**Kick-off: cable-driven motion simulator for our test hall**

Our perception-testing service hires motion platforms that are too short and too slow for client studies. We need our own simulator: a cabin for one seated rider, carried and moved by cables in all six directions. We build one a year in our own workshop, and we run and repair it ourselves.

Motion:
- 200 kg in the seat, up to 14 m/s² and 5 m/s
- travel of 4 m sideways, 5 m fore and aft and 5 m in height; some studies would like 5 x 8 x 4 m
- roll and pitch of 40° each way, yaw of 5° each way
- no rumble or jolt from the drives that a rider can feel

Rider:
- 2.4 m clear width at shoulder height
- our own seat (M8 side mounts, 510 mm apart across and 280 mm fore and aft) and harness (7/16-20 UNF bolts)
- the way in opens by hand without tools, and nothing moves until it is shut
- one-hour sessions with a 600 W computer on board, without charging

Safety and service:
- one failed stopping device must not let the cabin drop
- stopping devices can be replaced with the machine standing

Hall:
- dry and heated; 11.9 m between side walls, 13.3 m between end walls, 9.5 m clear height
- the concrete floor and masonry walls take anchors
- the 5.5 m of floor next to the left wall has no machinery standing on it, except for 1.2 m square in each of its two corners
- the hall's hoist lifts 2 t
- supply is 400 V three-phase, with 384 kW of drive power

Control cabinets and software are a separate project. Made and bought parts together should stay under €900,000. Processes and suppliers are open.

**Design reasoning**

## What the ropes must pull

I estimate the cabin at 220 kg, so 420 kg flies. Lifting it at 14 m/s² takes 420 x (9.81 + 14) = 10.0 kN. Slanting ropes pull more: my estimates, still to be tested, are 6.7 kN in the middle of the hall and 11.9 kN in the corners of the 4 x 5 x 5 m travel. Each winch is therefore rated at 12 kN, with a 14.7 kN peak as the design load.

## Main choices

| Taken | Alternative | Why it loses |
|---|---|---|
| Eight ropes, four from above and four from below | Six from above | Gravity gives only 9.81 m/s² downward; 14 is asked |
| Gearless motor, 1,960 N·m | 5:1 gear, 392 N·m motor | Smaller, but tooth mesh and backlash reach the rider |
| All winches right of the middle | One below each pulley | Half would stand on the floor that stays free |
| Carbon tubes, 1.03 kg | Aluminium, same size, 1.8 kg | 23 kg more is 0.55 kN at full acceleration; the corners have 0.1 kN to spare |
| Battery in the cabin | Trailing supply cable | It would hang among moving ropes |

The ropes cross: high pulleys pull on the cabin's lower ring, low pulleys on its upper ring. The controller keeps at least 0.5 kN in every rope.

## A winch with nothing between rotor and drum

The 14 mm rope winds at 163.5 mm radius: 12 kN x 0.1635 m = 1,960 N·m, and 2,400 N·m at peak. At 48 kW the motor holds full pull up to 4 m/s, and 9.6 kN at 5 m/s. Speeding up the winch's own 3.5 kg·m² at 14 m/s² takes about 300 N·m, or 1.8 kN of rope. With 11.9 kN that makes 13.7 kN of the 14.7 kN peak. Friction at three sheaves comes on top, so whether the peak is enough must be measured before release.

The drum has 18 grooved turns at 16 mm pitch. Five stay dead; at a friction of 0.1 they cut 14.7 kN to 0.6 kN at the two clamps. About 10 turns are live. They move the rope 160 mm over a 3.0 m rise, 3.0° in all. Grooved drums take up to about 4° to either side, so no spooling carriage is needed. A roller 1 mm off the rope keeps slack turns in the groove.

Drum and rotor are clamped to one 70 mm shaft in three bearings, the rear one floating. Two spring-applied brakes sit behind the motor. Each gives 2,600 N·m, so either alone holds 15.9 kN. If both grip, the shaft sees 5,200 N·m: 108 MPa where the first keyway leaves about 62.5 mm.

## Turning the rope toward a moving cabin

Each rope passes three sheaves: over its winch, at the column, and in a fork that swivels about the incoming rope. The column sheave always turns the rope by 90°, so its axle is a 30 kN load pin, which sees 1.41 x 14.7 = 20.8 kN. The swivel brackets bolt to rails in 100 mm steps, so the pulley heights can be tuned.

## A cabin that opens

Thirty struts of 1,720 mm between centres join twelve nodes. The strut before the seat is the door. Its ends slide sideways off headed stubs once two threaded collars are screwed back ten turns. A sprung plunger locks each collar, and a sensor at each releases motion only when the collar is home.

## Holding the pull in this hall

Welded H columns, 260 mm wide, are tied to the side walls at three heights. The top ties are 2,690 mm apart. A 14.7 kN side pull between them gives 9.9 kN·m, or 24 MPa in bending. Twist comes on top, so the tie gussets are welded to both flanges. The pull acts 0.7 m off the wall: if one tie takes it all, two of its anchors see 14.7 x 0.7 / (2 x 0.38) = 13.5 kN each. Pull tests must show whether the masonry holds that, or the wall plates need more anchors. The beams are pairs of 200 mm channels on posts; the worst span sees about 14 kN·m, or 48 MPa.

## Made once, from stock

For one set a year, under the price limit, I avoid patterns and moulds. Castings for drum, housing and sheaves lose to sawn tube and plate. All eight winches are alike.

| Pieces | Material | Process and what it asks |
|---|---|---|
| Columns, pulley rails | S355, wall stubs S235 | Sawn flats, drilled, welded |
| Swivel forks and brackets | S355 | Laser-cut, turned, milled |
| Beams, posts, bases | S235; floor feet, column plates, stay plates and keeper bars S355 | Sawn sections, welded; pin holes reamed afterwards |
| Winch cage, drum | S355 | Plasma-cut or sawn; seats finished after welding |
| Motor housing, shield | S355 | Thick tube and plate, bored and ground |
| Shaft | 42CrMo4 | Sawn ground bar, one diameter, milled keyways |
| Sheaves | PA6 | Milled from cast plate, steel hubs |
| Pressure roller, rope bush | Acetal | Sawn, turned |
| Guards, covers | Polycarbonate | Routed flat |
| Nodes, caps, strut fittings, door stubs and collars | 7075-T6 | Turned, milled |
| Deck skins and ribs, rack | 5052, 6063 | Laser-cut, sawn |
| Seat base | S355 | Laser-cut, sawn, bent, welded |

Motors, brakes, encoders, bearings, locking assemblies, load pins, hoist rings, carbon tubes and cabin electronics are bought. Paint and zinc are enough in a dry hall.

## Power and signals

Every winch has one connector on its base. The motor takes 85 A through a screened 4 x 16 mm² cable. Each brake coil has its own 24 V feed, and the two channels on the brake board share no copper. Load pin leads follow the beams and come down beside a post. Safety signals from the cabin go by radio.

## Putting it up and getting at it

Columns and bases are anchored on 5 mm of grout. Then come complete winches, beams, the sheaves in them, swivel pulleys, cabin and ropes. On each long base the last post stands 100 mm toward the wall, so the brakes draw out past it. Between two winches in line, a brake screw needs 256 mm and has 260 mm. The brake hubs are shrunk on and must be warmed. The same screws hold both brakes, so a stand must carry the cabin meanwhile.

## Check

| Target | Verdict |
|---|---|
| 200 kg at 14 m/s² | To be tested; 11.9 kN estimated against 12 kN |
| 5 m/s | To be tested; 9.6 kN left |
| 4 x 5 x 5 m | To be tested; 110 mm remains under the cabin |
| 5 x 8 x 4 m | Missed in some corners. To the buyer: are they needed? |
| Roll, pitch 40° | Partly missed: only in mid-hall. Level at full roll, ropes pass 16 mm apart at 12.4 kN, so it flies 3° nose-up (estimates). To the buyer: is mid-hall enough? |
| Yaw 5° | To be tested |
| Smooth drive | To be tested |
| Clear width | Met: 2.7 m through the middle, about 2.5 m at the rider's shoulders |
| Seat, harness | Met: M8 mounts 510 mm apart across and 280 mm fore and aft; 7/16-20 UNF bolts |
| Way in | Opens by hand: met. Boarding missed, for want of a stair. Interlock to be tested: on the thin aluminium collar the sensors are sure of about 1 mm |
| One-hour session | Met on paper: 1 kWh / 0.71 kW = 1.4 h, for computer, tracker and radio with a tenth lost in the inverter |
| One stopping device failed | Met at rest, 15.9 kN against 14.7 kN. In motion missed: the brakes alone overload hoist rings and load pins, so it takes the softer stop |
| Stopping devices replaceable | Missed, for want of a stand. To be tested with it: the screws come out with 4 mm to spare, but the shrunk hubs must be warmed and drawn off in place |
| Hall | Height met, 8.66 m. Length and width met on paper only: 5 mm of grout at each wall is all the slack, so the walls are surveyed before the ties and stays are cut |
| Free floor | Met, 6.2 m; two beams cross it 3.5 m up |
| 2 t hoist | Met; a column weighs about 1.1 t |
| 400 V, 384 kW | Met, 8 x 48 kW |
| €900,000 | Not costed; stock sections, identical winches and no moulds serve it. Made and bought parts must be added up before any order |

Known weak spots:
- If the controlled stop fails, the brakes alone give an estimated 13 g at the seat with 200 kg, 16 g with a light rider, and up to 26 kN in a rope. The seat's mounting then yields locally. The rope force exceeds the hoist ring's 24.5 kN working load, and puts 37 kN on a 30 kN load pin. Ropes, rings, pins, rack and seat mounting are inspected afterwards. So the brakes must stop the cabin at less torque, and grip fully only at rest. How much less is to be worked out, also with one brake failed, so that rider and seat stay unharmed and no rope passes 21 kN (30 / 1.41), a pull for which the wall anchors are still to be checked; the longer stop may cost travel.
- There are no end buffers, so controllers alone guard rope force, collisions and travel. The separate safety controller reads the safety encoders and the load pins. It stops all winches when a rope pulls more than 14.7 kN, or less than 0.25 kN, half of what the controller keeps; and when the cabin passes 5.2 m/s or is 50 mm outside its travel, which leaves 60 mm under it. Toward that edge it allows only a speed from which the cabin can still stop: from 5 m/s that takes 0.9 m (5² / (2 x 14)), and 5 mm more for each millisecond before the stop begins. Its tilt limits are still to be worked out, place by place, as the ropes meet sooner away from mid-hall; until then the ride's controller alone keeps them apart.
- The parked deck is 1.48 m up, so boarding needs a stair with handrails, a landing and a switch that bars motion until it is wheeled away.

Next steps. The model that follows has no softer stop, tilt limits, stair or stand yet, and all three steps hold up its release:
1. Work out and test the softer stop.
2. Work out the tilt limits, and pass all limits to the cabinet project.
3. Design stair and stand: how the landing reaches the deck between the ropes, and where the stand takes the cabin's 220 kg.

design.py (build123d, millimetres) builds the pieces and their assembly, and ends with product, the parts list, where each made piece names the folder of its shop programs. Part 1 of 4:

FILE: design.py
"""Eight-rope motion simulator: a carbon cabin for one rider, flown by eight gearless winches."""

import math
from collections import defaultdict
from typing import NamedTuple

from build123d import *


# ---- Hall and ropes
HALL_X, HALL_Y = 5250, {1: 6700, -1: -6000}  # swivel axes
EXIT_Z = (8100, 7700, 7700, 7600, 700, 1300, 1400, 700)  # each exit sheave is set on its rail
PARKED = Vector(350, 1200, 2200)  # the cabin's centre
FLYING = Vector(0, sum(HALL_Y.values()) / 2, 4400)  # middle of the hall, where a ride begins
# The controller keeps 0.5 kN at least in each rope, and 0.9 kN in ropes 1 and 4, so that their long runs stay clear of the ropes under them.
# With that and the payload, the first workspace asks 11.9 kN at most, and leaves 110 under the cabin. The second is held short of its corners.
WORKSPACES = (((4000, 5000, 5000), Vector(0, 1400, 4300)), ((5000, 8000, 4000), FLYING))  # size and centre
# Roll and pitch each reach 40 degrees in the middle of the hall, 3.5 m up, and yaw 5. At full roll the crossed ropes pass 16 clear of each other,
# at 12.4 kN; held, it is flown with the nose 3 degrees up, which leaves 54 and asks 11 kN. Away from the middle they meet sooner: the controller
# checks every path for rope force and collision, and its safe limits slow the cabin down toward the workspace's edge.
ROPE_D, GROOVE_R = 14, 8
ROPE_FORCE, ROPE_PEAK, ROPE_SPEED = 12000, 14700, 5000  # N, N, mm/s
PAYLOAD, ACCELERATION = 200, 14  # kg, m/s2
GROUT = 5  # levelling bed under the steelwork

# ---- Truss
EDGE = 1720
NODE_R = EDGE * math.sin(math.radians(72))
RING_R, RING_Z = 2 * NODE_R / math.sqrt(5), NODE_R / math.sqrt(5)
DIP = math.degrees(math.asin(EDGE / 2 / NODE_R))  # of a strut below its node's face
TUBE_D, TUBE_BORE, GLUE_GAP = 60, 55, 0.2
FITTING_D, FITTING_L, SPIGOT_L, FITTING_BORE, FITTING_FLOOR = 57, 70, 90, 50, 18
NODE_D, NODE_TOP, NODE_RIM, NODE_FOOT, NODE_FOOT_D = 176, 10, 4, -62, 70
NODE_FLAT, NODE_WALL, NODE_SEAT_D = 58, 10, 20  # a strut's seat from the vertex, and the wall under its screw
NODE_FLOOR, NODE_FLOOR_D, NODE_MOUNT_R, NODE_REGISTER = -35, 64, 22, (130, 3)
NODE_RECESS = (24, 6)  # in the middle of its foot
CAP_THREAD, CAP_PITCH, CAP_SPIGOT, CAP_RELIEF, CAP_PILOT = 96, 2, 17, 4, (NODE_REGISTER[0] - 0.06, NODE_REGISTER[1] - 0.2)
CAP_RIM, CAP_BRIM_D, CAP_BRIM, CAP_CROWN_D, CAP_HEIGHT = 4, 124, 10, 64, 44
CAP_HOLLOW_D, CAP_BOSS_D, CAP_HOLLOW, CAP_TAPPED = 84, 40, 20, 36  # a ring-shaped pocket round the boss, and the depth of the boss's M20 thread
TUBE_L = EDGE - 2 * (NODE_FLAT + FITTING_L)
PAD_D, PAD_L = 110, 1400

# ---- Door strut; lengths count from a node's seat
STUB_D, STUB_CONE, STUB_L, STUB_PILOT = 68, 14, 40, 52
STUB_NECK, STUB_HEAD, DOOR_SLOT = (24, 61), (39, 69), (25, 40, 10)  # diameter and end; the T-slot's neck, width and depth
DOOR_NOSE, DOOR_NOSE_D, DOOR_THREAD, DOOR_PITCH, DOOR_THREAD_FROM, DOOR_PLAY = 53, 57, 64, 3, 80, 0.05
COLLAR_D, COLLAR_L, COLLAR_CONE, COLLAR_TRAVEL = 73, 55, (67, 14), 30
LATCH_Z, LATCH_HOLES, LATCH_HOLE = 47, 18, (4.5, 4.5)  # a ring of holes in the stub's pilot, for the collar's plunger: diameter and depth
PLUNGER_THREAD, PLUNGER_PIN, PLUNGER_REACH, PLUNGER_STROKE = (8, 0.75, 4), 4, 7.7, 4  # size, pitch and length; the pin reaches so far under the seat
SENSOR, SENSOR_FLAT, SENSOR_GAP, SENSOR_SCREWS = (10, 16, 22), 31, 0.5, (22, 32)  # on a flat of the stub, it sees the collar's face
DOOR_FITTING_L = STUB_L + COLLAR_L
DOOR_TUBE_L, DOOR_SLEEVE_D, DOOR_SLEEVE_L = EDGE - 2 * (NODE_FLAT + DOOR_FITTING_L), 67, 835

# ---- Swivel hoist ring M20 and rope eye
RING_PIVOT, RING_BODY_D, RING_POST_D, RING_FLANGE, RING_PIN_D, RING_PLAY = 34, 54, 25, 8, 16, 0.4
RING_BOLT_L, RING_TORQUE = 32, 250  # it screws into the crown that its flange stands on; N m
RING_ROCK = (-1, 1)  # degrees, within its play
BAIL_WIRE, BAIL_HALF, BAIL_LEG, THIMBLE_R, FERRULE_D, FERRULE_L = 18, 38, 58, 29, 28, 85
THIMBLE_AT = BAIL_LEG + BAIL_HALF - BAIL_WIRE + THIMBLE_R + 0.1
FERRULE_AT = THIMBLE_AT + 78

# ---- Deck, seat and rack; heights from the plane of the lower ring
DECK_TOP, SKIN, CORE, DECK_APOTHEM, RIB_W, RIB_WALL = 10, 1, 40, 1148, 40, 2
DECK_UNDER = DECK_TOP - 2 * SKIN - CORE
RIB_FROM, RIB_TO, SEAT_BOLT_R, DECK_BOLT_R = 30, 1338, 290, (1278, 1313)
RIB_PLUG = (70, 30, RIB_W - 2 * RIB_WALL - GLUE_GAP)
BRACKET_W, BRACKET_T, BRACKET_H, BRACKET_TIP = 60, 12, 42, 1262
# The seat's steel base and its brackets also anchor the harness, and hold the rider through a stop on the brakes alone.
SEAT_PLATE, SEAT_PLATE_Y, PLATE_T = (680, 600), 25, 5
SEAT_PLATE_WINDOW = (0, 30, 360, 420)  # middle and size, between the rails
SEAT_RAIL, SEAT_RAIL_WALL, SEAT_RAIL_L, SEAT_RAIL_X, SEAT_BOLT_X, SEAT_MOUNT_Y = 40, 3, 490, 215, (175, 225), (-150, 130)
BEARER_WALL = 5
SEAT_BASE_Z = DECK_TOP + PLATE_T + 2 * SEAT_RAIL
SEAT_HALF, SEAT_MOUNT_Z = 255, 222
SIDE_T, SIDE_BEND, SIDE_L, SIDE_FOOT, SIDE_H, SIDE_CORNER, WINDOW_CORNER = 8, 18, 340, 102, 146, 25, 20
# The bucket's sections from knee to head: y, z, lean, half width, height of the bolsters, thickness of the cushion.
SEAT_ROWS = [(-292, 232, 0, 228, 66, 52), (-280, 212, 0, 250, 108, 84), (-240, 200, 0, 258, 132, 100), (-150, 182, 0, 250, 152, 96),
             (-10, 150, 3, 243, 186, 78), (125, 138, 20, 240, 204, 68), (238, 178, 45, 238, 212, 66), (300, 282, 66, 236, 198, 66),
             (336, 410, 74, 234, 156, 66), (362, 520, 76, 248, 138, 66), (382, 600, 77, 284, 168, 66), (397, 668, 77, 288, 170, 64),
             (408, 716, 77, 240, 128, 62), (419, 765, 77, 184, 94, 60), (433, 830, 77, 154, 80, 60), (450, 905, 77, 138, 72, 58),
             (458, 955, 77, 114, 62, 50), (457, 978, 77, 62, 42, 34)]
BELT_W, BELT_T, BELT_SLOT, SHOULDER_X, LAP = 72, 4, (728, 34), 92, (70, 262)
BELT_BOLT, BELT_HOLE, BELT_BOLT_X = (11.11, 1.27, 31.75), 11.5, 50  # harness anchors, 7/16-20 UNF x 1 1/4 inch
LAP_BOLT, CROTCH_Y, CROTCH_W, THIGH_PAD, THIGH_PAD_AT = (125, 135), -30, 44, (380, 190, 52), (0, -205, 282)
STOP_BOX, STOP_Z, STOP_SCREW_Y = (50, 72, 60), 215, 24  # under the rider's right hand
PROFILE, PROFILE_SLOT, PROFILE_CORE = 30, 6.2, 5  # T-slot profile 30 x 30, slot 6
RACK_X, RACK_Y, RACK_H, RACK_T, POST_DRILLS = (-430, 140), (-370, 110), 420, 6, (95, 210, 325)
INVERTER_POST_X, INVERTER_POST_Y, INVERTER, INVERTER_DROP = 232, (-280, -100), (105, 240, 375), 55
CASE, CASE_AT, RADIO, RADIO_AT, INLET_AT = (400, 340, 330), (-115, -165), (70, 160, 110), (-370, -250), (-55, -340)
TRACKER, TRACKER_DROP = (584, 51, 41), 24

# ---- Winch; z runs along the shaft from the outer face of the free cage plate, x points to the rope, y is up
WINCH_H, WINCH_PITCH, PAIR_PITCH, RISE_Z, PAIR_X = 520, 1580, 600, 285, 5560  # RISE_Z: the place on the drum under a long beam's sheave
WINCH_Z = GROUT + WINCH_H
CAGE_T, CAGE_SPAN, CAGE_HALF, CAGE_TOP, CAGE_FOOT, EAR_H, EAR_HALF, FOOT_X = 50, 480, 210, 215, 400, 72, 275, 245
ARCH_HALF, ARCH_H, CAGE_CORNER = 150, 110, 15
MOTOR_Z = 2 * CAGE_T + CAGE_SPAN
TOP_BAR, TOP_BAR_AT, LOW_BAR_D, LOW_BAR_AT, ROLLER_D = (30, 40), (192, 185), 32, (155, -121), 50
ROLLER_BAR_D, ROLLER_BORE, ROLLER_L = 24, 25, 361  # it ends short of the rope clamps
ROLLER_PLAY, ROLLER_COLLAR_L, ROLLER_SPACER_L, ROLLER_SEAT = 1, 15, 15, (24.25, 12)  # the bar's end sits in the motor plate
ROLLER_BAR_L = CAGE_SPAN - ROLLER_SPACER_L + ROLLER_SEAT[1]
GUARD_T, GUARD_L, GUARD_Y, GUARD_SCREWS, GUARD_SCREW_L = 5, 570, (-310, 200), (-55, 105), 16  # one on each side of the drum
GUARD_STRIP, COVER_X, COVER_SCREWS = (25, 110, 2), (-195, 145), (-150, 100)  # the rope rises between the cover and a top bar
DRUM_D, DRUM_WALL, DRUM_L, DRUM_MARGIN = 324, 25, 436, 58
DRUM_PITCH, DRUM_TURNS, DEAD_TURNS = 16, 18, 5  # the dead turns relieve the clamp, and a turn at least stays empty at the other end
WIND_R = 163.5  # to the middle of the rope
GROOVE_TO = DRUM_L - DRUM_MARGIN
GROOVE_FROM = GROOVE_TO - DRUM_TURNS * DRUM_PITCH
DRUM_REGISTER, DRUM_SLOT = 274.6, (100, 18)
DISC_FLANGE, DISC_SPIGOT, DISC_HUB_D, DISC_HUB = 18, 8, 180, 50
DRUM_SEAT, SPIGOT_OF_DISC, DRUM_SLOT_FLOOR = DISC_SPIGOT + 1, DRUM_REGISTER - 0.06, DRUM_D / 2 - DRUM_WALL - 10
DRUM_Z = CAGE_T + (CAGE_SPAN - DRUM_L) / 2
DEAD_END_Z = DRUM_Z + GROOVE_TO
CLAMP, CLAMP_ANGLES = (36, 44, 15), (135, 157.5)  # round the drum, along it, thick; degrees from the rope's end
CLAMP_SCREW_AT, CLAMP_HEEL, CLAMP_RELIEF, CLAMP_BITE = 20, 8, 2, 1
SHAFT_D, SHAFT_FROM, SHAFT_TO = 70, -19, 1281
LOCK_D, LOCK_SCREW_R, LOCK_SCREWS = 110, 45, 8  # a locking assembly 70 x 110 x 50 in each end of the drum and of the rotor
KEY_W, KEY_H, KEY_DEPTH, HUB_KEYWAY, BRAKE_KEY = 20, 12, 7.5, 39.9, 80  # DIN 6885 A for a 70 shaft, one under each brake's hub
HUB_BORE, HUB_KEY_W = SHAFT_D - 0.06, KEY_W + 0.02  # S7 on h6: a brake's hub is shrunk on, and holds twice the brake's torque without its key
BEARING_D, BEARING_W, BEARING_RACE, SLEEVE_NUT, BEARING_LIP_D = 140, 40, 106, (105, 18), 124  # BS2-2216-2RSK on H 316 E, which is 59 long
BEARING_ROLLERS, BEARING_FLOAT, SLEEVE_PROUD, SEAL = (122, 24), 2, 1, (90, 10)  # the rear bearing slides in its seat
BEARING_SEAT_D, SLEEVE_GRIP_D = BEARING_D + 0.04, SHAFT_D - 0.02  # G7, as the load stands still; an adapter sleeve when it is drawn up
HOUSING_D, HOUSING_WALL, HOUSING_L, HOUSING_REGISTER, HOUSING_SUNK, HOUSING_SCREW_R = 406.4, 28, 498, 367, 3, 193
HOUSING_Z = MOTOR_Z - HOUSING_SUNK
PAD_Y, PAD_FROM, LEAD_Z, EYE_Z = 200, 310, 470, 105  # flat for the terminal box, along the housing
RATING_PLATE, RATING_PLATE_Z = (80, 50, 1), 720
STATOR, STATOR_Z, ROTOR, ROTOR_HUB_D = (366, 263, 420), 610, (260, 340), 100
ROTOR_WEB, ROTOR_HUB_BORE, ROTOR_HOLES = 10, 70.5, (97, 32, 8)  # the holes' circle, diameter and number
STATOR_SEAT_D, STATOR_WINDING_D, STATOR_PIN = STATOR[0] - 0.08, 338, (8, 20, 955)  # a shrink fit; the pin's size, length and place
SHIELD_T, SHIELD_SPIGOT, SHIELD_D, SPIGOT_OF_SHIELD = 35, 15, HOUSING_D + 2, HOUSING_REGISTER - 0.06
BRAKE_Z = HOUSING_Z + HOUSING_L + SHIELD_T
BRAKE_D, BRAKE_L, BRAKE_BORE, BRAKE_FLANGE, BRAKE_GAP, BRAKE_SCREW_R, BRAKE_DISC_D = 380, 105, 130, 28, 18, 172, 312
BRAKE_HUB, BRAKE_REGISTER, BRAKE_GLAND = (2, 83), (220, 192, 4), (120, 66, 20)  # the ring that centres it; angle, place and length of its gland
BRAKE_SWITCH, BRAKE_SWITCH_AT = (36, 24, 16), (210, 64)  # the housing of its release and wear switches; angle and place
# Twin discs, four friction faces. Each brake alone holds 15.9 kN of rope: 1.33 times the rated pull, and more than the motor's peak
BRAKE_TORQUE, BRAKE_DISC_T, BRAKE_PLATE_T = 2600, 11, 8
# The encoders have no bearings. They read the rim of their code disc across a gap that the registers keep, and let it lie 5 off either way along the shaft
CODE_DISC, CODE_PILOT, CODE_SCREW_R, ENCODER_GAP, ENCODER_FLOAT, ENCODER_CUP = (60, 30), (20, 8), 20, 1, 5, (90, 23)
ENCODER_SCREW_R, SAFETY_BOX, SAFETY_FLANGE, SAFETY_GLAND, SAFETY_REGISTER = 82, (140, 110), (190, 5), (22, 60), (150, 3)
BOX, BOX_WALL, BOX_FOOT, BOX_Z, LID_T = (150, 180, 92), 6, 8, 985, 10
BOX_SCREWS, BOX_GLAND_Y = (-65, 20), 255
BOARD, BOARD_HOLES, BOARD_AT, BOARD_BOSS = (100, 46, 1.6), (-45, 45), -28, 22
BOARD_TERMINAL, BRAKE_VOLTS, BRAKE_AMPS = (27, 15.5), 24, 5
LEG, LEG_H, LEG_DROP, LEG_Z, LEG_FOOT_T, LEG_SLOPE = (80, 72, 6), 230, 205, 870, 12, 55
CONNECTOR, CONNECTOR_Z = (56, 140, 80), 750

# ---- Sheaves and swivel pulleys
SHEAVE_D, SHEAVE_T, SHEAVE_R, FLANK = 358, 42, 165, 15  # SHEAVE_R: to the middle of the rope; FLANK: degrees
SHEAVE_BEARING, SHEAVE_RACE, SHEAVE_ROLLERS = (40, 68, 38), 54, (61, 24)  # SL04 5008 PP
SHEAVE_HUB, SHEAVE_RECESS_D, SNAP_RING, SNAP_GROOVE = 28, 82, (74, 65.2, 2), 2.7  # the hub's seat lies between two rings WRE 68
HUB_D, HUB_FLANGE = 100, (108, 4)  # a knurled steel hub spreads the bearing's load in the polyamide
CHEEK_GAP, CHEEK_T, CHEEK_R, CHEEK_HALF, SLEEVE_D = 60, 8, SHEAVE_D / 2 + 5, 210, 50
KEEPER_D, KEEPER_GAP, KEEPER_WRAPS = 16, 4, (35, 90)  # across the fork, so many degrees into the rope's wrap
PIN_D, PIN_HEAD, PIN_FLAT = 25, (34, 34), 8.5  # load pin, in reamed H7 holes
PIN_KEEPER, PIN_KEEPER_SCREWS = (50, 30, 5), (14, 28)  # the screws lie to each side of the pin, and off it
TRUNNION, TRUNNION_BORE, TRUNNION_COLLAR = (84, 60, 60), 25, 5
BUSH_BORE, BUSH_SHANK, BUSH_FLANGE, BUSH_NOSE = 20, 25, (38, 3), (30, 18)
SWIVEL_BEARING, SWIVEL_RACE, SWIVEL_ROLLERS, SWIVEL_FLOAT = (40, 80, 28), 60, (70, 16), 0.5  # BS2-2208-2RS
SWIVEL_RANGE = (-107, 105)  # until the axle meets the rail
SHEAVE_BORE, HUB_SEAT_D, SHELF_SEAT_D = HUB_D - 0.1, SHEAVE_BEARING[1] - 0.02, SWIVEL_BEARING[1] + 0.02  # under the knurl; N7, as the load goes round; H7
SHELF_Z = CHEEK_HALF + TRUNNION_COLLAR
SHELF_W, SHELF_T, SHELF_NOSE, SHELF_FOOT, SHELF_H = 140, 45, 58, 36, 190
SHELF_RELIEF, SHELF_HOLE_D, SHELF_DOWEL = (70, 34), 32, (16, 40)

# ---- Steelwork; a column's x points into the hall from its swivel axis
COLUMN_H, COLUMN_W, COLUMN_FACE, FLANGE_T, WEB_T = 8655, 260, 115, 18, 10
COLUMN_FOOT, FOOT_T, COLUMN_ANCHOR = 420, 20, 170
FOOT_TOP = GROUT + FOOT_T
COLUMN_LENGTH = (COLUMN_H - FOOT_TOP) / 2  # HEB 260 is welded from flats, in two lengths
RAIL_L, RAIL_T, RAIL_Z, RAIL_PITCH, RAIL_ROWS = 1800, 20, (250, 6750), 100, 50
SWIVEL_SCREW_Z = 3 * RAIL_PITCH
WALL_Z, WALL_STUB, WALL_PLATE, WALL_ANCHOR = (2670, 5740, 8430), (150, 6, 300), (460, 260), (190, 70)
GUSSET_T, GUSSET_OUT, GUSSET_PLAY = 12, (225, 160), 0.5  # its reach at the wall and at the column
POST_FOOT, POST_ANCHOR, STAY_L, STAY_PLATE, STAY_ANCHOR = 260, 100, 125, (280, 140), 105
BEAM, BEAM_Z = (200, 70, 8), 3580
BEAM_TOP, BEAM_UNDER = BEAM_Z + BEAM[0] / 2, BEAM_Z - BEAM[0] / 2
LOW_SHEAVE_Z, HIGH_SHEAVE_Z, UPRIGHT_L = 3560, 3630, 470
TOP_SHEAVE_Z = HIGH_SHEAVE_Z + 2 * SHEAVE_R
KEEPER_BAR_Z = (LOW_SHEAVE_Z + TOP_SHEAVE_Z) / 2
BEAM_PLATE, BEAM_PLATE_Z, BEAM_BOLTS = (260, 15, 440), 3340, ((108, 3375), (108, 3435), (40, 3730))  # under and over the beam
LONG_BEAM, LONG_SHEAVES = (-100, 4000, 9505), (6570, 6570 + WINCH_PITCH)  # spliced
BASE_POSTS, POST_ASIDE = (-155, 2965), 100  # along a long base; the last post stands toward the wall, so that the brakes and their screws draw out past it
# Along each long beam. The front base is the rear one turned round, with its back to its own wall
LONG_POSTS = {sy: [LONG_SHEAVES[sy < 0] + SHEAVE_R + sy * (z - RISE_Z) for z in BASE_POSTS] for sy in (1, -1)}
SHORT_BEAM, SHORT_SHEAVES, SHORT_POST = (-130, 2070), (650, 1250), 2000
POST, POST_WALL, POST_CAP, OFFSET_CAP_L, POST_BOLT = 100, 5, (140, 200), 260, (54, 72)  # the bolts lie so far along and across the beam
HOOP, HOOP_BEND, HOOP_GAP, HOOP_FOOT = (5, 30), 12, 5, 50
LUG, LUG_BEND, LUG_FOOT = (8, 40), 20, 60  # the foot lies on the channel's flange
SUPPORT_D, SUPPORT_FLANGE, SUPPORT_L, SUPPORT_AXLE_D = 44, (60, 4), 56, 15  # over a low sheave, a roller carries the high rope
LUG_AXLES = {"low": HIGH_SHEAVE_Z + SHEAVE_R - (ROPE_D + SUPPORT_D) / 2, "high": HIGH_SHEAVE_Z + (SHEAVE_D + KEEPER_D) / 2 + KEEPER_GAP}
BASE_RAIL, BASE_WEB, BASE_PAD, BASE_TIE = (100, 80, 8), 205, (720, 66), (80, 5)
LONG_BASE, SHORT_BASE, POST_PLATE = (-215, 3035), (-100, 1000), (120, 610)
ANCHOR_OUT, ANCHOR_ACCESS, SHORT_ANCHORS, LONG_ANCHORS = 40, 36, (130, 450, 770), (130, 450, 1410, 2370, 2690)  # drill and socket reach them from above

# ---- Standard parts
PITCH = {3: 0.5, 5: 0.8, 6: 1, 8: 1.25, 10: 1.5, 12: 1.75, 16: 2, 20: 2.5}
CLEAR = {3: 3.4, 5: 5.5, 6: 6.6, 8: 9, 10: 11, 12: 13.5, 16: 17.5, 20: 21}
CAP_HEAD = {3: (5.5, 2.5), 5: (8.5, 4), 6: (10, 5), 8: (13, 6), 10: (16, 8), 12: (18, 10), 16: (24, 14), 20: (30, 17)}  # head, key
SUNK = 2.24  # diameters across the head of ISO 10642
HEXAGON = {8: (13, 5.3, 6.8), 12: (18, 7.5, 10.8), 16: (24, 10, 14.8), 20: (30, 12.5, 18)}  # across flats, bolt head, nut

X, Y, Z = Vector(1, 0, 0), Vector(0, 1, 0), Vector(0, 0, 1)
ON = (Align.CENTER, Align.CENTER, Align.MIN)
UNDER = (Align.CENTER, Align.CENTER, Align.MAX)
SIDES = (-1, 1)


def polar(r, angle, z=0):
    return Vector(r * math.cos(math.radians(angle)), r * math.sin(math.radians(angle)), z)


def circle_of(r, count, z=0, start=0):
    return [polar(r, start + 360 * k / count, z) for k in range(count)]


def facing(at, way, x_dir=None):
    return Plane(Vector(at), z_dir=Vector(way), x_dir=x_dir).location


class Bore(NamedTuple):
    """A drilled hole. A tapped one has its thread's size as d, and if it is blind, is drilled three pitches past its thread."""
    at: Vector
    along: Vector
    d: float
    depth: float
    tapped: bool = False
    blind: bool = False
    reamed: bool = False


def clear(places, along, size, depth):
    return [Bore(Vector(at), along, CLEAR[size], depth) for at in places]


def tapped(places, along, size, depth, blind=False):
    return [Bore(Vector(at), along, size, depth, True, blind) for at in places]


def plain(places, along, d, depth, **more):
    return [Bore(Vector(at), along, d, depth, **more) for at in places]


def drill(holes):
    kinds = defaultdict(list)
    for hole in holes:
        kinds[hole[2:6]].append(facing(hole.at, hole.along))
    for (d, depth, threaded, blind), places in kinds.items():
        with Locations(*places):
            Cylinder(d / 2, depth, align=ON, mode=Mode.SUBTRACT)
            if blind and threaded:
                Cylinder((d - PITCH[d]) / 2, depth + 3 * PITCH[d], align=ON, mode=Mode.SUBTRACT)


def countersink(holes, size):
    with Locations(*[facing(hole.at, hole.along) for hole in holes]):
        Cone(SUNK * size / 2, size / 2, (SUNK - 1) * size / 2, align=ON, mode=Mode.SUBTRACT)


def outline(points, plane=Plane.XY):
    """A face from corner points; a third number rounds that corner."""
    with BuildSketch() as sketch:
        with BuildLine():
            Polyline(*[p[:2] for p in points], close=True)
        make_face()
        for x, y, radius in (p for p in points if len(p) == 3):
            fillet(sketch.vertices().sort_by_distance((x, y, 0))[0], radius)
    return plane * sketch.sketch


def turn(points, mode=Mode.ADD):
    """Revolves (radius, z) points about z."""
    revolve(outline(points, Plane.XZ), Axis.Z, mode=mode)


def ring(outer, inner, low, high, edge=0.0):
    """The section of a ring, with broken outer edges."""
    a, b = inner / 2, outer / 2
    return [(a, low), (b - edge, low), (b, low + edge), (b, high - edge), (b - edge, high), (a, high)] if edge else [(a, low), (b, low), (b, high), (a, high)]


def channel(w, h, wall):
    return outline([(-w / 2, 0), (w / 2, 0), (w / 2, h), (w / 2 - wall, h), (w / 2 - wall, wall), (wall - w / 2, wall), (wall - w / 2, h), (-w / 2, h)])


def hollow(w, wall):
    with BuildSketch() as sketch:
        RectangleRounded(w, w, 2 * wall)
        RectangleRounded(w - 2 * wall, w - 2 * wall, wall, mode=Mode.SUBTRACT)
    return sketch.sketch


def flat(w, h):
    with BuildSketch() as sketch:
        Rectangle(w, h)
    return sketch.sketch


def bar(section, length, holes=()):
    """A sawn length along z, with its holes."""
    with BuildPart() as part:
        extrude(section, length, dir=Z)
        drill(holes)
    return part.part


def sleeve(outer, inner, length):
    with BuildPart() as part:
        turn(ring(outer, inner, 0, length))
    return part.part


def keyed_bore(low, high):
    with BuildSketch(Plane.XY.offset(low)) as sketch:
        Circle(HUB_BORE / 2)
        Rectangle(HUB_KEYWAY, HUB_KEY_W, align=(Align.MIN, Align.CENTER))
    extrude(sketch.sketch, high - low, mode=Mode.SUBTRACT)


# ======== Standard parts

def hexagon(across, z):
    with BuildSketch(Plane.XY.offset(z)) as sketch:
        RegularPolygon(across / 2, 6, major_radius=False)
    return sketch.sketch


def make_screw(size, length):
    head, key = CAP_HEAD[size]
    with BuildPart() as part:
        turn([(0, -length), (size / 2, -length), (size / 2, 0), (head / 2, 0), (head / 2, size), (0, size)])
        extrude(hexagon(key, size), -0.55 * size, mode=Mode.SUBTRACT)
    return part.part


def make_bolt(size, length):
    across, head, _ = HEXAGON[size]
    with BuildPart() as part:
        Cylinder(size / 2, length, align=UNDER)
        extrude(hexagon(across, 0), head)
    return part.part


def make_sunk_screw(size, length):
    with BuildPart() as part:
        turn([(0, -length), (size / 2, -length), (size / 2, (1 - SUNK) * size / 2), (SUNK * size / 2, 0), (0, 0)])
        extrude(hexagon(CAP_HEAD[size][1] * 0.8, 0), -0.4 * size, mode=Mode.SUBTRACT)
    return part.part


def make_nut(size):
    across, _, height = HEXAGON[size]
    with BuildPart() as part:
        extrude(hexagon(across, 0), height)
        Hole(size / 2)
    return part.part


def make_lock_nut(size):
    across, _, height = HEXAGON[size]
    with BuildPart() as part:
        extrude(hexagon(across, 0), height)
        Cylinder(0.47 * across, height + 0.3 * size, align=ON)
        Hole(size / 2)
    return part.part


def anchor_stud(plate):
    """An M16 anchor with its nut, as far as it stands out of the concrete."""
    across, _, nut = HEXAGON[16]
    with BuildPart() as part:
        Cylinder(8, GROUT + plate + nut + 5, align=ON)
        extrude(hexagon(across, GROUT + plate), nut)
    return part.part


def make_foot_anchor():
    return anchor_stud(FOOT_T)


def make_wall_anchor():
    return anchor_stud(FOOT_T)


def make_rail_anchor():
    return anchor_stud(BASE_RAIL[2])


def make_key(length):
    with BuildPart() as part:
        with BuildSketch():
            SlotOverall(length, KEY_W)
        extrude(amount=KEY_H)
    return part.part


def make_dowel(d, length):
    with BuildPart() as part:
        turn(ring(d, 0, 0, length, 0.06 * d))
    return part.part


BELT_HEXAGON = (15.9, 7.1, 11.5)  # 5/8 inch across flats; head, nut


def make_belt_bolt():
    with BuildPart() as part:
        Cylinder(BELT_BOLT[0] / 2, BELT_BOLT[2], align=UNDER)
        extrude(hexagon(BELT_HEXAGON[0], 0), BELT_HEXAGON[1])
    return part.part


def make_belt_nut():
    with BuildPart() as part:
        extrude(hexagon(BELT_HEXAGON[0], 0), BELT_HEXAGON[2] - 3)
        Cylinder(0.47 * BELT_HEXAGON[0], BELT_HEXAGON[2], align=ON)
        Hole(BELT_BOLT[0] / 2)
    return part.part


# ======== Cabin

def strut_way(k):
    """From a node's vertex along its k-th strut; the node's z points out of the cabin."""
    return polar(math.cos(math.radians(DIP)), 72 * k, -math.sin(math.radians(DIP)))


NODE_OUTSIDE = [(NODE_FOOT_D / 2, NODE_FOOT), (NODE_D / 2, NODE_RIM), (NODE_D / 2, NODE_TOP - 0.5), (NODE_D / 2 - 0.5, NODE_TOP)]
NODE_THREAD_END = NODE_TOP - CAP_SPIGOT - 0.5
NODE_STEP = NODE_TOP - NODE_REGISTER[1]
NODE_MOUTH = [(NODE_REGISTER[0] / 2 + 0.5, NODE_TOP), (NODE_REGISTER[0] / 2, NODE_TOP - 0.5), (NODE_REGISTER[0] / 2, NODE_STEP), (CAP_THREAD / 2 + 0.5, NODE_STEP)]
NODE_THREAD = [(CAP_THREAD / 2, NODE_STEP - 0.5), (CAP_THREAD / 2, NODE_THREAD_END), (CAP_THREAD / 2 + 0.3, NODE_THREAD_END), (CAP_THREAD / 2 + 0.3, NODE_THREAD_END - CAP_RELIEF)]
NODE_BOWL = [(CAP_THREAD / 2 - 1.1, NODE_THREAD_END - CAP_RELIEF), (NODE_FLOOR_D / 2, NODE_FLOOR)]
NODE_MOUNTS = tapped(circle_of(NODE_MOUNT_R, 5, NODE_FOOT, 36), Z, 8, 16, blind=True)
NODE_UNDER = [(0, NODE_FOOT + NODE_RECESS[1]), (NODE_RECESS[0] / 2, NODE_FOOT + NODE_RECESS[1]), (NODE_RECESS[0] / 2, NODE_FOOT)]
NODE_ANCHOR = tapped([Z * NODE_FLOOR], -Z, 10, NODE_FLOOR - NODE_FOOT - NODE_RECESS[1])


def make_node():
    """A bowl with five seats; the strut screws are driven from inside, and the cap's lock screw goes into its floor."""
    with BuildPart() as part:
        turn(NODE_OUTSIDE + NODE_MOUTH + NODE_THREAD + NODE_BOWL + [(0, NODE_FLOOR)] + NODE_UNDER)
        with Locations(*[facing(strut_way(k) * NODE_FLAT, strut_way(k)) for k in range(5)]):
            Box(NODE_D, NODE_D, NODE_FLAT, align=ON, mode=Mode.SUBTRACT)
        with Locations(*[facing(strut_way(k) * (NODE_FLAT - NODE_WALL), -strut_way(k)) for k in range(5)]):
            Cylinder(NODE_SEAT_D / 2, 15, align=ON, mode=Mode.SUBTRACT)
        drill([Bore(strut_way(k) * NODE_FLAT, -strut_way(k), CLEAR[12], NODE_WALL + 1) for k in range(5)] + NODE_MOUNTS + NODE_ANCHOR)
    return part.part


CAP_NECK = -CAP_PILOT[1] - CAP_RELIEF
CAP_SCREW = [(CAP_THREAD / 2 - 1.2, -CAP_SPIGOT), (CAP_THREAD / 2, 1.2 - CAP_SPIGOT), (CAP_THREAD / 2, CAP_NECK), (CAP_THREAD / 2 - 1.6, CAP_NECK), (CAP_THREAD / 2 - 1.6, -CAP_PILOT[1])]
CAP_SEAT = [(CAP_PILOT[0] / 2 - 0.5, -CAP_PILOT[1]), (CAP_PILOT[0] / 2, 0.5 - CAP_PILOT[1]), (CAP_PILOT[0] / 2, 0), (NODE_D / 2 - 0.5, 0), (NODE_D / 2, 0.5)]
CAP_FACE = [(NODE_D / 2, CAP_RIM), (CAP_BRIM_D / 2, CAP_BRIM), (CAP_CROWN_D / 2, CAP_HEIGHT)]
CAP_ANCHOR = tapped([Z * CAP_HEIGHT], -Z, 20, CAP_TAPPED)
CAP_LOCK_HOLES = plain([Z * CAP_HEIGHT], -Z, 20 - PITCH[20], CAP_HEIGHT) + clear([(0, 0, 0)], -Z, 10, CAP_SPIGOT)


def make_node_cap():
    """A hoist ring screws into its solid crown, and its pilot passes the rope's side pull on to the node.
    It is run home with a stud driver. A screw, dropped through the ring's thread, clamps it to the node's floor and, being of another pitch, locks it."""
    with BuildPart() as part:
        turn(CAP_SCREW + CAP_SEAT + CAP_FACE + [(0, CAP_HEIGHT), (0, -CAP_SPIGOT)])
        turn(ring(CAP_HOLLOW_D, CAP_BOSS_D, -CAP_SPIGOT, CAP_HOLLOW), Mode.SUBTRACT)
        drill(CAP_ANCHOR + CAP_LOCK_HOLES)
    return part.part


SPIGOT_D = TUBE_BORE - 2 * GLUE_GAP
FITTING_OUTSIDE = [(FITTING_D / 2 - 1, 0), (FITTING_D / 2, 1), (FITTING_D / 2, FITTING_L), (SPIGOT_D / 2, FITTING_L),
                   (SPIGOT_D / 2, FITTING_L + SPIGOT_L - 1), (SPIGOT_D / 2 - 1, FITTING_L + SPIGOT_L)]


def make_end_fitting():
    with BuildPart() as part:
        turn(FITTING_OUTSIDE + [(FITTING_BORE / 2, FITTING_L + SPIGOT_L), (FITTING_BORE / 2, FITTING_FLOOR), (6, FITTING_FLOOR), (6, 0)])
    return part.part


STUB_PILOT_D, STUB_FLAT_TO = DOOR_THREAD + 0.4, STUB_L + 1
STUB_BASE = [(FITTING_D / 2, 0), (STUB_D / 2, STUB_CONE), (STUB_D / 2, STUB_L)]
STUB_TOP = [(STUB_PILOT_D / 2, STUB_L), (STUB_PILOT_D / 2, STUB_PILOT - 1), (STUB_PILOT_D / 2 - 1, STUB_PILOT), (STUB_NECK[0] / 2, STUB_PILOT), (STUB_NECK[0] / 2, STUB_NECK[1]),
            (STUB_HEAD[0] / 2, STUB_NECK[1]), (STUB_HEAD[0] / 2, STUB_HEAD[1] - 1), (STUB_HEAD[0] / 2 - 1, STUB_HEAD[1])]
STUB_THREAD = tapped([(0, 0, 0)], Z, 12, 20, blind=True)
STUB_LATCHES = [Bore(at + Z * LATCH_Z, -at.normalized(), *LATCH_HOLE, blind=True) for at in circle_of(STUB_PILOT_D / 2, LATCH_HOLES)]
SENSOR_THREADS = tapped([(-SENSOR_FLAT, 0, z) for z in SENSOR_SCREWS], X, 3, 8, blind=True)


def make_door_stub():
    """Stays on its node; its mushroom head carries the door strut's tension."""
    with BuildPart() as part:
        turn([(0, 0), *STUB_BASE, *STUB_TOP, (0, STUB_HEAD[1])])
        with Locations((-SENSOR_FLAT, 0, STUB_FLAT_TO)):
            Box(STUB_D, STUB_D, STUB_FLAT_TO, align=(Align.MAX, Align.CENTER, Align.MAX), mode=Mode.SUBTRACT)
        drill(STUB_THREAD + STUB_LATCHES + SENSOR_THREADS)
    return part.part


DOOR_END, DOOR_LIP = DOOR_FITTING_L + SPIGOT_L, STUB_NECK[1] - DOOR_PLAY
DOOR_FLOOR = DOOR_LIP + DOOR_SLOT[2] + 10
DOOR_FRONT = [(DOOR_NOSE_D / 2 - 1, DOOR_NOSE), (DOOR_NOSE_D / 2, DOOR_NOSE + 1), (DOOR_NOSE_D / 2, DOOR_THREAD_FROM), (DOOR_THREAD / 2 - 2, DOOR_THREAD_FROM), (DOOR_THREAD / 2, DOOR_THREAD_FROM + 2)]
DOOR_BACK = [(DOOR_THREAD / 2, DOOR_FITTING_L - 2), (TUBE_D / 2, DOOR_FITTING_L), (SPIGOT_D / 2, DOOR_FITTING_L), (SPIGOT_D / 2, DOOR_END - 1), (SPIGOT_D / 2 - 1, DOOR_END)]


def make_door_fitting():
    """Its T-slot opens toward -x, and is pushed sideways over a stub's head"""
    with BuildPart() as part:
        turn([(0, DOOR_NOSE), *DOOR_FRONT, *DOOR_BACK, (FITTING_BORE / 2, DOOR_END), (FITTING_BORE / 2, DOOR_FLOOR), (0, DOOR_FLOOR)])
        for width, start, depth in ((DOOR_SLOT[0], DOOR_NOSE, DOOR_LIP - DOOR_NOSE), (DOOR_SLOT[1], DOOR_LIP, DOOR_SLOT[2])):
            with BuildSketch(Plane.XY.offset(start)):
                with Locations((-DOOR_THREAD / 2, 0)):
                    SlotCenterToCenter(DOOR_THREAD, width)
            extrude(amount=depth, mode=Mode.SUBTRACT)
    return part.part


COLLAR_PILOT = (STUB_PILOT_D + 0.1, DOOR_NOSE - STUB_L)
COLLAR_OUTSIDE = [(COLLAR_D / 2 - 1, 0), (COLLAR_D / 2, 1), (COLLAR_D / 2, COLLAR_L - COLLAR_CONE[1]), (COLLAR_CONE[0] / 2, COLLAR_L)]
COLLAR_MOUTH = [(DOOR_THREAD / 2, COLLAR_PILOT[1]), (COLLAR_PILOT[0] / 2, COLLAR_PILOT[1] - (COLLAR_PILOT[0] - DOOR_THREAD) / 2), (COLLAR_PILOT[0] / 2, 0.5), (COLLAR_PILOT[0] / 2 + 0.5, 0)]
PLUNGER_HOLE = tapped([(-COLLAR_D / 2, 0, LATCH_Z - STUB_L)], X, PLUNGER_THREAD[0], 5)


def make_door_collar():
    """Knurled. Screwed down by hand, it shuts the T-slot and jams against the stub, which draws the head tight.
    Its plunger springs into the nearest hole of the stub, and stops it from walking back. With the plunger pulled, ten turns back free the strut."""
    with BuildPart() as part:
        turn(COLLAR_OUTSIDE + [(DOOR_THREAD / 2, COLLAR_L)] + COLLAR_MOUTH)
        drill(PLUNGER_HOLE)
    return part.part


def make_plunger_body():
    """z = 0 is its seat; the spring inside is left out"""
    with BuildPart() as part:
        turn(ring(PLUNGER_THREAD[0], 0, -PLUNGER_THREAD[2], 14))
        extrude(hexagon(10, 0), 5)
        Hole(PLUNGER_PIN / 2 + 0.05)
        Cylinder(3.05, 2 + PLUNGER_STROKE, align=ON, mode=Mode.SUBTRACT)
    return part.part


def make_plunger_pin():
    """With its knob. It has no rest position, so that it can't be left out of its hole"""
    with BuildPart() as part:
        pin = PLUNGER_PIN / 2
        turn([(0, -PLUNGER_REACH), (pin - 0.3, -PLUNGER_REACH), (pin, 0.3 - PLUNGER_REACH), (pin, 0), (3, 0), (3, 2), (pin, 2), (pin, 15), (4.2, 15), (4.2, 7),
              (5.5, 7), (5.5, 13), (7, 15), (7, 20, 2), (0, 20)])
    return part.part


SENSOR_Z = STUB_L - SENSOR_GAP - SENSOR[2]


def make_door_sensor():
    """In the stub's frame. It is on only while the collar is home"""
    with BuildPart() as part:
        with Locations((-SENSOR_FLAT, 0, SENSOR_Z)):
            Box(*SENSOR, align=(Align.MAX, Align.CENTER, Align.MIN))
        chamfer(part.edges().filter_by(Axis.Z).group_by(Axis.X)[0], 1.5)
        drill(clear([hole.at for hole in SENSOR_THREADS], -X, 3, SENSOR[0]))
    return part.part


SOCKET_AT, SOCKET_REACH = 100, 70


def make_lead_socket():
    """On a clip round a strut's fitting; the charging lead's magnetic plug drops off as the cabin lifts."""
    with BuildPart() as part:
        Cylinder(FITTING_D / 2 + 3, 24)
        with Locations(facing((0, 0, 0), X)):
            Cylinder(10, SOCKET_REACH, align=ON)
        Hole(FITTING_D / 2)
    return part.part


def make_ring_bolt():
    with BuildPart() as part:
        top = 2 * RING_PIVOT - RING_FLANGE
        turn([(0, -RING_BOLT_L), (10, -RING_BOLT_L), (10, 0), (RING_BODY_D / 2, 0), (RING_BODY_D / 2, RING_FLANGE), (RING_POST_D / 2, RING_FLANGE), (RING_POST_D / 2, top),
              (23, top), (23, top + 4), (15, top + 4), (15, top + 20), (0, top + 20)])
        extrude(hexagon(CAP_HEAD[20][1], top + 20), -10, mode=Mode.SUBTRACT)
    return part.part


def make_ring_swivel():
    """About the pivot of its bail, which lies along y."""
    with BuildPart() as part:
        Cylinder(RING_BODY_D / 2, 2 * (RING_PIVOT - RING_FLANGE) - 0.1)
        Cylinder(RING_PIN_D / 2, 2 * BAIL_HALF + BAIL_WIRE, rotation=(90, 0, 0))
        Hole(RING_POST_D / 2 + RING_PLAY)
    return part.part


def make_ring_bail():
    """Points along x toward the rope."""
    with BuildPart() as part:
        with BuildLine() as path:
            Line((0, -BAIL_HALF), (BAIL_LEG, -BAIL_HALF))
            ThreePointArc((BAIL_LEG, -BAIL_HALF), (BAIL_LEG + BAIL_HALF, 0), (BAIL_LEG, BAIL_HALF))
            Line((BAIL_LEG, BAIL_HALF), (0, BAIL_HALF))
        with BuildSketch(Plane((0, -BAIL_HALF, 0), z_dir=X)):
            Circle(BAIL_WIRE / 2)
        sweep(path=path.line)
        with Locations(*[facing((0, side * BAIL_HALF, 0), Y) for side in SIDES]):
            Cylinder(RING_PIN_D, BAIL_WIRE + 2)
        Cylinder(RING_PIN_D / 2 + RING_PLAY, 4 * BAIL_HALF, rotation=(90, 0, 0), mode=Mode.SUBTRACT)
    return part.part

def make_rope_eye():
    """Thimble and ferrule, in the frame of the bail that they are pressed around."""
    with BuildPart() as part:
        tip = FERRULE_AT + 4
        wrap = math.degrees(math.acos(THIMBLE_R / (tip - THIMBLE_AT)))
        with Locations((THIMBLE_AT, 0, 0)):
            Torus(THIMBLE_R, BAIL_WIRE / 2, major_angle=360 - 2 * wrap + 6, rotation=Rot(90, 0, 0) * Rot(0, 0, wrap - 3), align=None)
        for side in SIDES:
            start = Vector(THIMBLE_AT + polar(THIMBLE_R, wrap).X, 0, side * polar(THIMBLE_R, wrap).Y)
            run = Vector(tip, 0, side * 5) - start
            with Locations(facing(start, run)):
                Cone(BAIL_WIRE / 2 - 0.5, ROPE_D / 2, run.length, align=ON)
        revolve(outline([(FERRULE_AT, 0), (FERRULE_AT, FERRULE_D / 2), (FERRULE_AT + FERRULE_L - 10, FERRULE_D / 2),
                         (FERRULE_AT + FERRULE_L, ROPE_D / 2 + 2), (FERRULE_AT + FERRULE_L, 0)]), Axis.X)
    return part.part


def deck_sector(inset):
    """A fifth of the deck between the ribs at +-36 degrees, less an inset along each rib."""
    across, along = polar(1, 36 - 90), polar(1, 36)
    corner = along * RIB_TO + across * inset
    edge = corner + across * ((DECK_APOTHEM - corner.X) / across.X)
    return [(inset / along.Y, 0), (corner.X, -corner.Y), (edge.X, -edge.Y), (edge.X, edge.Y), (corner.X, corner.Y)]


def deck_skin_outline():
    with BuildSketch() as sketch:
        add(outline(deck_sector(0.2)))
        with Locations(*[polar(r, side * 36) for r in (SEAT_BOLT_R, *DECK_BOLT_R) for side in SIDES]):
            Circle(CLEAR[8] / 2, mode=Mode.SUBTRACT)
    return sketch.sketch


def make_deck_skin():
    return bar(deck_skin_outline(), SKIN)


def make_deck_core():
    return bar(outline(deck_sector(RIB_W / 2 + GLUE_GAP)), CORE)


RIB_HOLES = clear([(0, RIB_W / 2, r - RIB_FROM) for r in (SEAT_BOLT_R, *DECK_BOLT_R)], -Y, 8, RIB_W)


def make_deck_rib():
    return bar(hollow(RIB_W, RIB_WALL), RIB_TO - RIB_FROM, RIB_HOLES)


PLUG_HALF = (DECK_BOLT_R[1] - DECK_BOLT_R[0]) / 2
RIB_PLUG_HOLES = clear([(side * PLUG_HALF, 0, 0) for side in SIDES], Z, 8, RIB_PLUG[2])


def make_rib_plug():
    """Bonded into a rib, so that the deck bolts clamp through solid metal."""
    return bar(flat(*RIB_PLUG[:2]), RIB_PLUG[2], RIB_PLUG_HOLES)


# A node bracket's x runs from its node's vertex toward the cabin's axis; y is up for a node of the lower ring.
INWARD = Vector(RING_R, RING_Z, 0).normalized()
UP_FACE = Vector(-INWARD.Y, INWARD.X, 0)


def on_node_face(y, off=0):
    return ((off - NODE_FOOT - y * INWARD.Y) / INWARD.X, y)


def node_bracket_outline():
    crest = Vector(on_node_face(DECK_TOP + BRACKET_H))
    back = crest + INWARD * BRACKET_T
    return outline([on_node_face(DECK_TOP), (RING_R - BRACKET_TIP, DECK_TOP), (RING_R - BRACKET_TIP, DECK_TOP + BRACKET_T),
                    (*on_node_face(DECK_TOP + BRACKET_T, BRACKET_T), 9), (back.X, back.Y), (crest.X, crest.Y)])


BRACKET_SCREWS = [INWARD * (BRACKET_T - NODE_FOOT) + UP_FACE * polar(NODE_MOUNT_R, 72).X + Z * side * polar(NODE_MOUNT_R, 72).Y for side in SIDES]
BRACKET_BOLTS = [Vector(RING_R - r, DECK_TOP + BRACKET_T, 0) for r in DECK_BOLT_R]
BRACKET_HOLES = clear(BRACKET_SCREWS, -INWARD, 8, BRACKET_T) + clear(BRACKET_BOLTS, -Y, 8, BRACKET_T)


def make_node_bracket():
    with BuildPart() as part:
        extrude(node_bracket_outline(), BRACKET_W / 2, both=True)
        drill(BRACKET_HOLES)
    return part.part


def plate_outline(x0, x1, y0, y1, holes, windows=()):
    """holes: (places, screw size); windows: (x, y, width, height)."""
    with BuildSketch() as sketch:
        with Locations(((x0 + x1) / 2, (y0 + y1) / 2)):
            RectangleRounded(x1 - x0, y1 - y0, 12)
        for places, size in holes:
            with Locations(*[Vector(p) for p in places]):
                Circle(CLEAR[size] / 2, mode=Mode.SUBTRACT)
        for x, y, w, h in windows:
            with Locations((x, y)):
                RectangleRounded(w, h, WINDOW_CORNER, mode=Mode.SUBTRACT)
    return sketch.sketch


DECK_BOLTS = circle_of(SEAT_BOLT_R, 5, 0, 90)
RACK_POSTS = [(x, y) for x in RACK_X for y in RACK_Y] + [(INVERTER_POST_X, y) for y in INVERTER_POST_Y]
CASE_FEET = [(sx * (CASE[0] / 2 - 30), sy * (CASE[1] / 2 - 50)) for sx in SIDES for sy in SIDES]
RADIO_FEET = [(0, side * 55) for side in SIDES]
INLET_FEET = [(side * 38, 0) for side in SIDES]


def shifted(places, by):
    return [Vector(p) + Vector(by) for p in places]


def seat_plate_outline():
    w, h = SEAT_PLATE
    return plate_outline(-w / 2, w / 2, SEAT_PLATE_Y - h / 2, SEAT_PLATE_Y + h / 2, [(DECK_BOLTS, 8)], [SEAT_PLATE_WINDOW])


def make_seat_plate():
    return bar(seat_plate_outline(), PLATE_T)


def make_seat_rail():
    return bar(hollow(SEAT_RAIL, SEAT_RAIL_WALL), SEAT_RAIL_L)


BEARER_HOLES = (clear([(-SEAT_RAIL / 2, SEAT_RAIL / 2, SEAT_RAIL_L / 2 + side * x) for side in SIDES for x in SEAT_BOLT_X], X, 8, BEARER_WALL)
                + plain([(0, 0, SEAT_RAIL_L / 2 + side * BELT_BOLT_X) for side in SIDES], Y, BELT_HOLE, BEARER_WALL))


def make_seat_bearer():
    """A channel that opens toward the middle of the seat; -x is up."""
    return bar(channel(SEAT_RAIL, SEAT_RAIL, BEARER_WALL), SEAT_RAIL_L, BEARER_HOLES)


SIDE_HOLE_Y = (SEAT_MOUNT_Y[1] - SEAT_MOUNT_Y[0]) / 2
SIDE_WINDOW = (200, 50, 76)  # length, height, middle above the foot; its lower edge is clear of the bending die
SEAT_MIDDLE = sum(SEAT_MOUNT_Y) / 2
SIDE_PAIRS = [(SIDE_HOLE_Y, SEAT_MOUNT_Z, CLEAR[8]), (LAP_BOLT[0] - SEAT_MIDDLE, LAP_BOLT[1], BELT_HOLE), (STOP_SCREW_Y, STOP_Z, CLEAR[6])]  # seat, lap belt, stop button
SIDE_HOLES = ([Bore(Vector(SIDE_T, side * y, z - SEAT_BASE_Z), -X, d, SIDE_T) for y, z, d in SIDE_PAIRS for side in SIDES]
              + clear([(x - SEAT_HALF, side * SIDE_HOLE_Y, 0) for side in SIDES for x in SEAT_BOLT_X], Z, 8, SIDE_T))


def make_seat_bracket():
    """The upright's inner face is x = 0; the foot points to -x."""
    with BuildPart() as part:
        section = [(SIDE_T - SIDE_FOOT, 0), (SIDE_T, 0, SIDE_BEND + SIDE_T), (SIDE_T, SIDE_H), (0, SIDE_H), (0, SIDE_T, SIDE_BEND), (SIDE_T - SIDE_FOOT, SIDE_T)]
        extrude(outline(section, Plane.XZ), SIDE_L / 2, both=True)
        fillet(part.edges().group_by(Axis.Z)[-1].filter_by(Axis.X), SIDE_CORNER)
        with BuildSketch(Plane.YZ):
            with Locations((0, SIDE_WINDOW[2])):
                RectangleRounded(*SIDE_WINDOW[:2], WINDOW_CORNER)
        extrude(amount=SIDE_T, mode=Mode.SUBTRACT)
        drill(SIDE_HOLES)
    return part.part


def seat_section(y, z, lean, half, high, cushion):
    wall, rise = min(52, 0.42 * half), high - cushion
    side = [(0.25 * half, 0), (0.55 * half, 0.025 * high), (half - 1.1 * wall, 0.08 * high), (half - 0.5 * wall, 0.18 * high), (half - 0.2 * wall, 0.33 * high),
            (half - 0.05 * wall, 0.52 * high), (half, 0.74 * high), (half - 0.07 * wall, 0.88 * high), (half - 0.24 * wall, 0.97 * high), (half - 0.48 * wall, high),
            (half - 0.72 * wall, cushion + 0.92 * rise), (half - 0.92 * wall, cushion + 0.7 * rise), (half - 1.12 * wall, cushion + 0.38 * rise),
            (half - 1.4 * wall, cushion + 0.14 * rise), (0.6 * (half - 1.4 * wall), cushion + 0.02 * rise), (0.2 * (half - 1.4 * wall), cushion)]
    up = Vector(0, -math.sin(math.radians(lean)), math.cos(math.radians(lean)))
    return Wire.make_polygon([Vector(a, y, z) + up * b for a, b in side + [(-a, b) for a, b in reversed(side)]])


def rounded_off(rows):
    """Cuts each corner of a run of rows."""
    between = [[u + (v - u) * share for u, v in zip(a, b)] for a, b in zip(rows, rows[1:]) for share in (0.25, 0.75)]
    return [rows[0], *between[1:-1], rows[-1]]


SEAT_MOUNTS = [Bore(Vector(side * SEAT_HALF, y, SEAT_MOUNT_Z), X * -side, 8, 20, True) for side in SIDES for y in SEAT_MOUNT_Y]  # M8 side mounts


def make_seat():
    with BuildPart() as thigh_pad:
        with Locations(THIGH_PAD_AT):
            Box(*THIGH_PAD)
        fillet(thigh_pad.edges(), 22)
    with BuildPart() as part:
        add(Solid.make_loft([seat_section(*row) for row in rounded_off(SEAT_ROWS)], ruled=True))
        add(thigh_pad.part)
        with BuildSketch(Plane.XY.offset(SEAT_BASE_Z)):
            with Locations((0, CROTCH_Y)):
                SlotOverall(3 * CROTCH_W, BELT_SLOT[1] - 8)
        extrude(amount=LAP[1] - SEAT_BASE_Z, mode=Mode.SUBTRACT)
        for side in SIDES:
            with BuildSketch(Plane.XZ.offset(-250)):
                with Locations((side * SHOULDER_X, BELT_SLOT[0])):
                    SlotOverall(BELT_W + 22, BELT_SLOT[1])
            extrude(amount=-250, mode=Mode.SUBTRACT)
        with BuildSketch(Plane.YZ):
            with Locations(LAP):
                SlotOverall(BELT_W + 26, BELT_SLOT[1])
        extrude(amount=300, both=True, mode=Mode.SUBTRACT)
        with Locations(*[facing(h.at, h.along) for h in SEAT_MOUNTS]):
            Cylinder(16, 52, align=ON)
        drill(SEAT_MOUNTS)
    return part.part


BUCKLE = Vector(0, 40, 262)
BELT_TAB, BELT_TAB_END = (44, 7, 60), 18
SHOULDER_BOLTS, CROTCH_BOLTS = ([Vector(side * BELT_BOLT_X, y + way * SEAT_RAIL / 2, SEAT_BASE_Z - SEAT_RAIL / 2) for side in SIDES] for y, way in zip(SEAT_MOUNT_Y[::-1], (1, -1)))
LAP_BOLTS = [Vector(side * (SEAT_HALF + SIDE_T), *LAP_BOLT) for side in SIDES]
# Where the end plates lie, the way that they face, and the wall behind them.
BELT_ANCHORS = [(SHOULDER_BOLTS, Y, BEARER_WALL), (CROTCH_BOLTS, -Y, BEARER_WALL), *[([at], X * side, SIDE_T) for side, at in zip(SIDES, LAP_BOLTS)]]


def webbing(points, across, width, thick):
    """A strap through points, flat across the given way."""
    for a, b in zip(points, points[1:]):
        run = Vector(b) - Vector(a)
        side = across - run.normalized() * across.dot(run.normalized())
        with Locations(facing((Vector(a) + Vector(b)) / 2, run, side)):
            Box(width, thick, run.length + thick / 2)


def make_harness():
    """Six-point harness. Each strap ends in a steel plate: the shoulder straps on the rear bearer, the crotch straps on the front one, the lap straps on the seat brackets."""
    with BuildPart() as part:
        with Locations(BUCKLE):
            Cylinder(44, 22)
        for side, shoulder, crotch, lap in zip(SIDES, SHOULDER_BOLTS, CROTCH_BOLTS, LAP_BOLTS):
            x = side * SHOULDER_X
            chest = [BUCKLE + X * side * 22, (side * 52, 165, 345), (side * 66, 232, 480), (x, 305, 690), (x, 326, BELT_SLOT[0])]
            webbing(chest, X, BELT_W - 8, BELT_T)
            webbing([chest[2], chest[3]], X, BELT_W + 4, 16)
            webbing([chest[4], (x, 428, BELT_SLOT[0]), (x, 330, 270), (side * 66, 255, 126)], X, BELT_W - 6, BELT_T)
            webbing([(side * 66, 255, 126), shoulder + Vector(0, 5, 36)], X, BELT_W - 22, BELT_T)
            webbing([BUCKLE, (side * 120, LAP[0], LAP[1] + 5), (lap.X + side * 14, *LAP)], Y, BELT_W - 10, BELT_T)
            webbing([(lap.X + side * 13, LAP[0], LAP[1] + 1), (lap.X + side * 13, LAP[0] + 12, 205), lap + Vector(side * 5, -4, 32)], Y, BELT_W - 22, BELT_T)
            webbing([BUCKLE + X * side * 24, (side * 28, CROTCH_Y, 250), (side * 34, CROTCH_Y, 135), crotch + Vector(0, -3, 39)], X, CROTCH_W - 4, BELT_T)
        for bolts, way, _ in BELT_ANCHORS:
            with Locations(*[facing(bolt - Z * BELT_TAB_END, Z, way.cross(Z)) for bolt in bolts]):
                Box(*BELT_TAB, align=(Align.CENTER, Align.MIN, Align.MIN))
            drill(plain(bolts, way, BELT_HOLE, BELT_TAB[1]))
    return part.part


STOP_THREADS = tapped([(0, side * STOP_SCREW_Y, 0) for side in SIDES], X, 6, 14)


def make_stop_box():
    """Its back is x = 0"""
    with BuildPart() as part:
        Box(*STOP_BOX, align=(Align.MIN, Align.CENTER, Align.CENTER))
        fillet(part.edges().filter_by(Axis.Z).group_by(Axis.X)[-1], 6)
        drill(STOP_THREADS)
    return part.part


def make_stop_button():
    with BuildPart() as part:
        turn([(0, 0), (11, 0), (11, 14), (20, 14), (20, 20), (12, 25), (0, 26)])
    return part.part


def profile_points():
    """The rim of the T-slot profile."""
    a, s = PROFILE / 2, PROFILE_SLOT / 2
    quarter = [(a, 1.5 - a), (a, -s), (a - 2.5, -s), (a - 2.5, -8), (a - 5, -8), (5.5, -3.5), (5.5, 3.5), (a - 5, 8), (a - 2.5, 8), (a - 2.5, s), (a, s), (a, a - 1.5)]
    return [(x * c - y * n, x * n + y * c) for c, n in ((1, 0), (0, 1), (-1, 0), (0, -1)) for x, y in quarter]


def profile_section():
    with BuildSketch() as sketch:
        add(outline(profile_points()))
        Circle(PROFILE_CORE / 2, mode=Mode.SUBTRACT)
    return sketch.sketch


def profile_ends(length):
    return tapped([(0, 0, 0)], Z, 6, 20) + tapped([(0, 0, length)], -Z, 6, 20)


RACK_RAIL_L = RACK_X[1] - RACK_X[0] - PROFILE
RACK_POST_HOLES = profile_ends(RACK_H) + clear([(PROFILE / 2, 0, z) for z in POST_DRILLS], -X, 6, PROFILE)


def make_rack_post():
    return bar(profile_section(), RACK_H, RACK_POST_HOLES)


def make_rack_rail():
    return bar(profile_section(), RACK_RAIL_L, profile_ends(RACK_RAIL_L))


def rack_top_outline():
    return plate_outline(RACK_X[0] - 20, 300, RACK_Y[0] - 20, 315, [(DECK_BOLTS, 8)], [(-20, -60, 260, 400), (-315, -150, 150, 380), (-250, 225, 330, 100)])


RACK_TOP_HOLES = clear(shifted(RACK_POSTS, Z * RACK_T), -Z, 6, RACK_T)


def make_rack_top():
    with BuildPart() as part:
        extrude(rack_top_outline(), RACK_T, dir=Z)
        drill(RACK_TOP_HOLES)
        countersink(RACK_TOP_HOLES, 6)
    return part.part
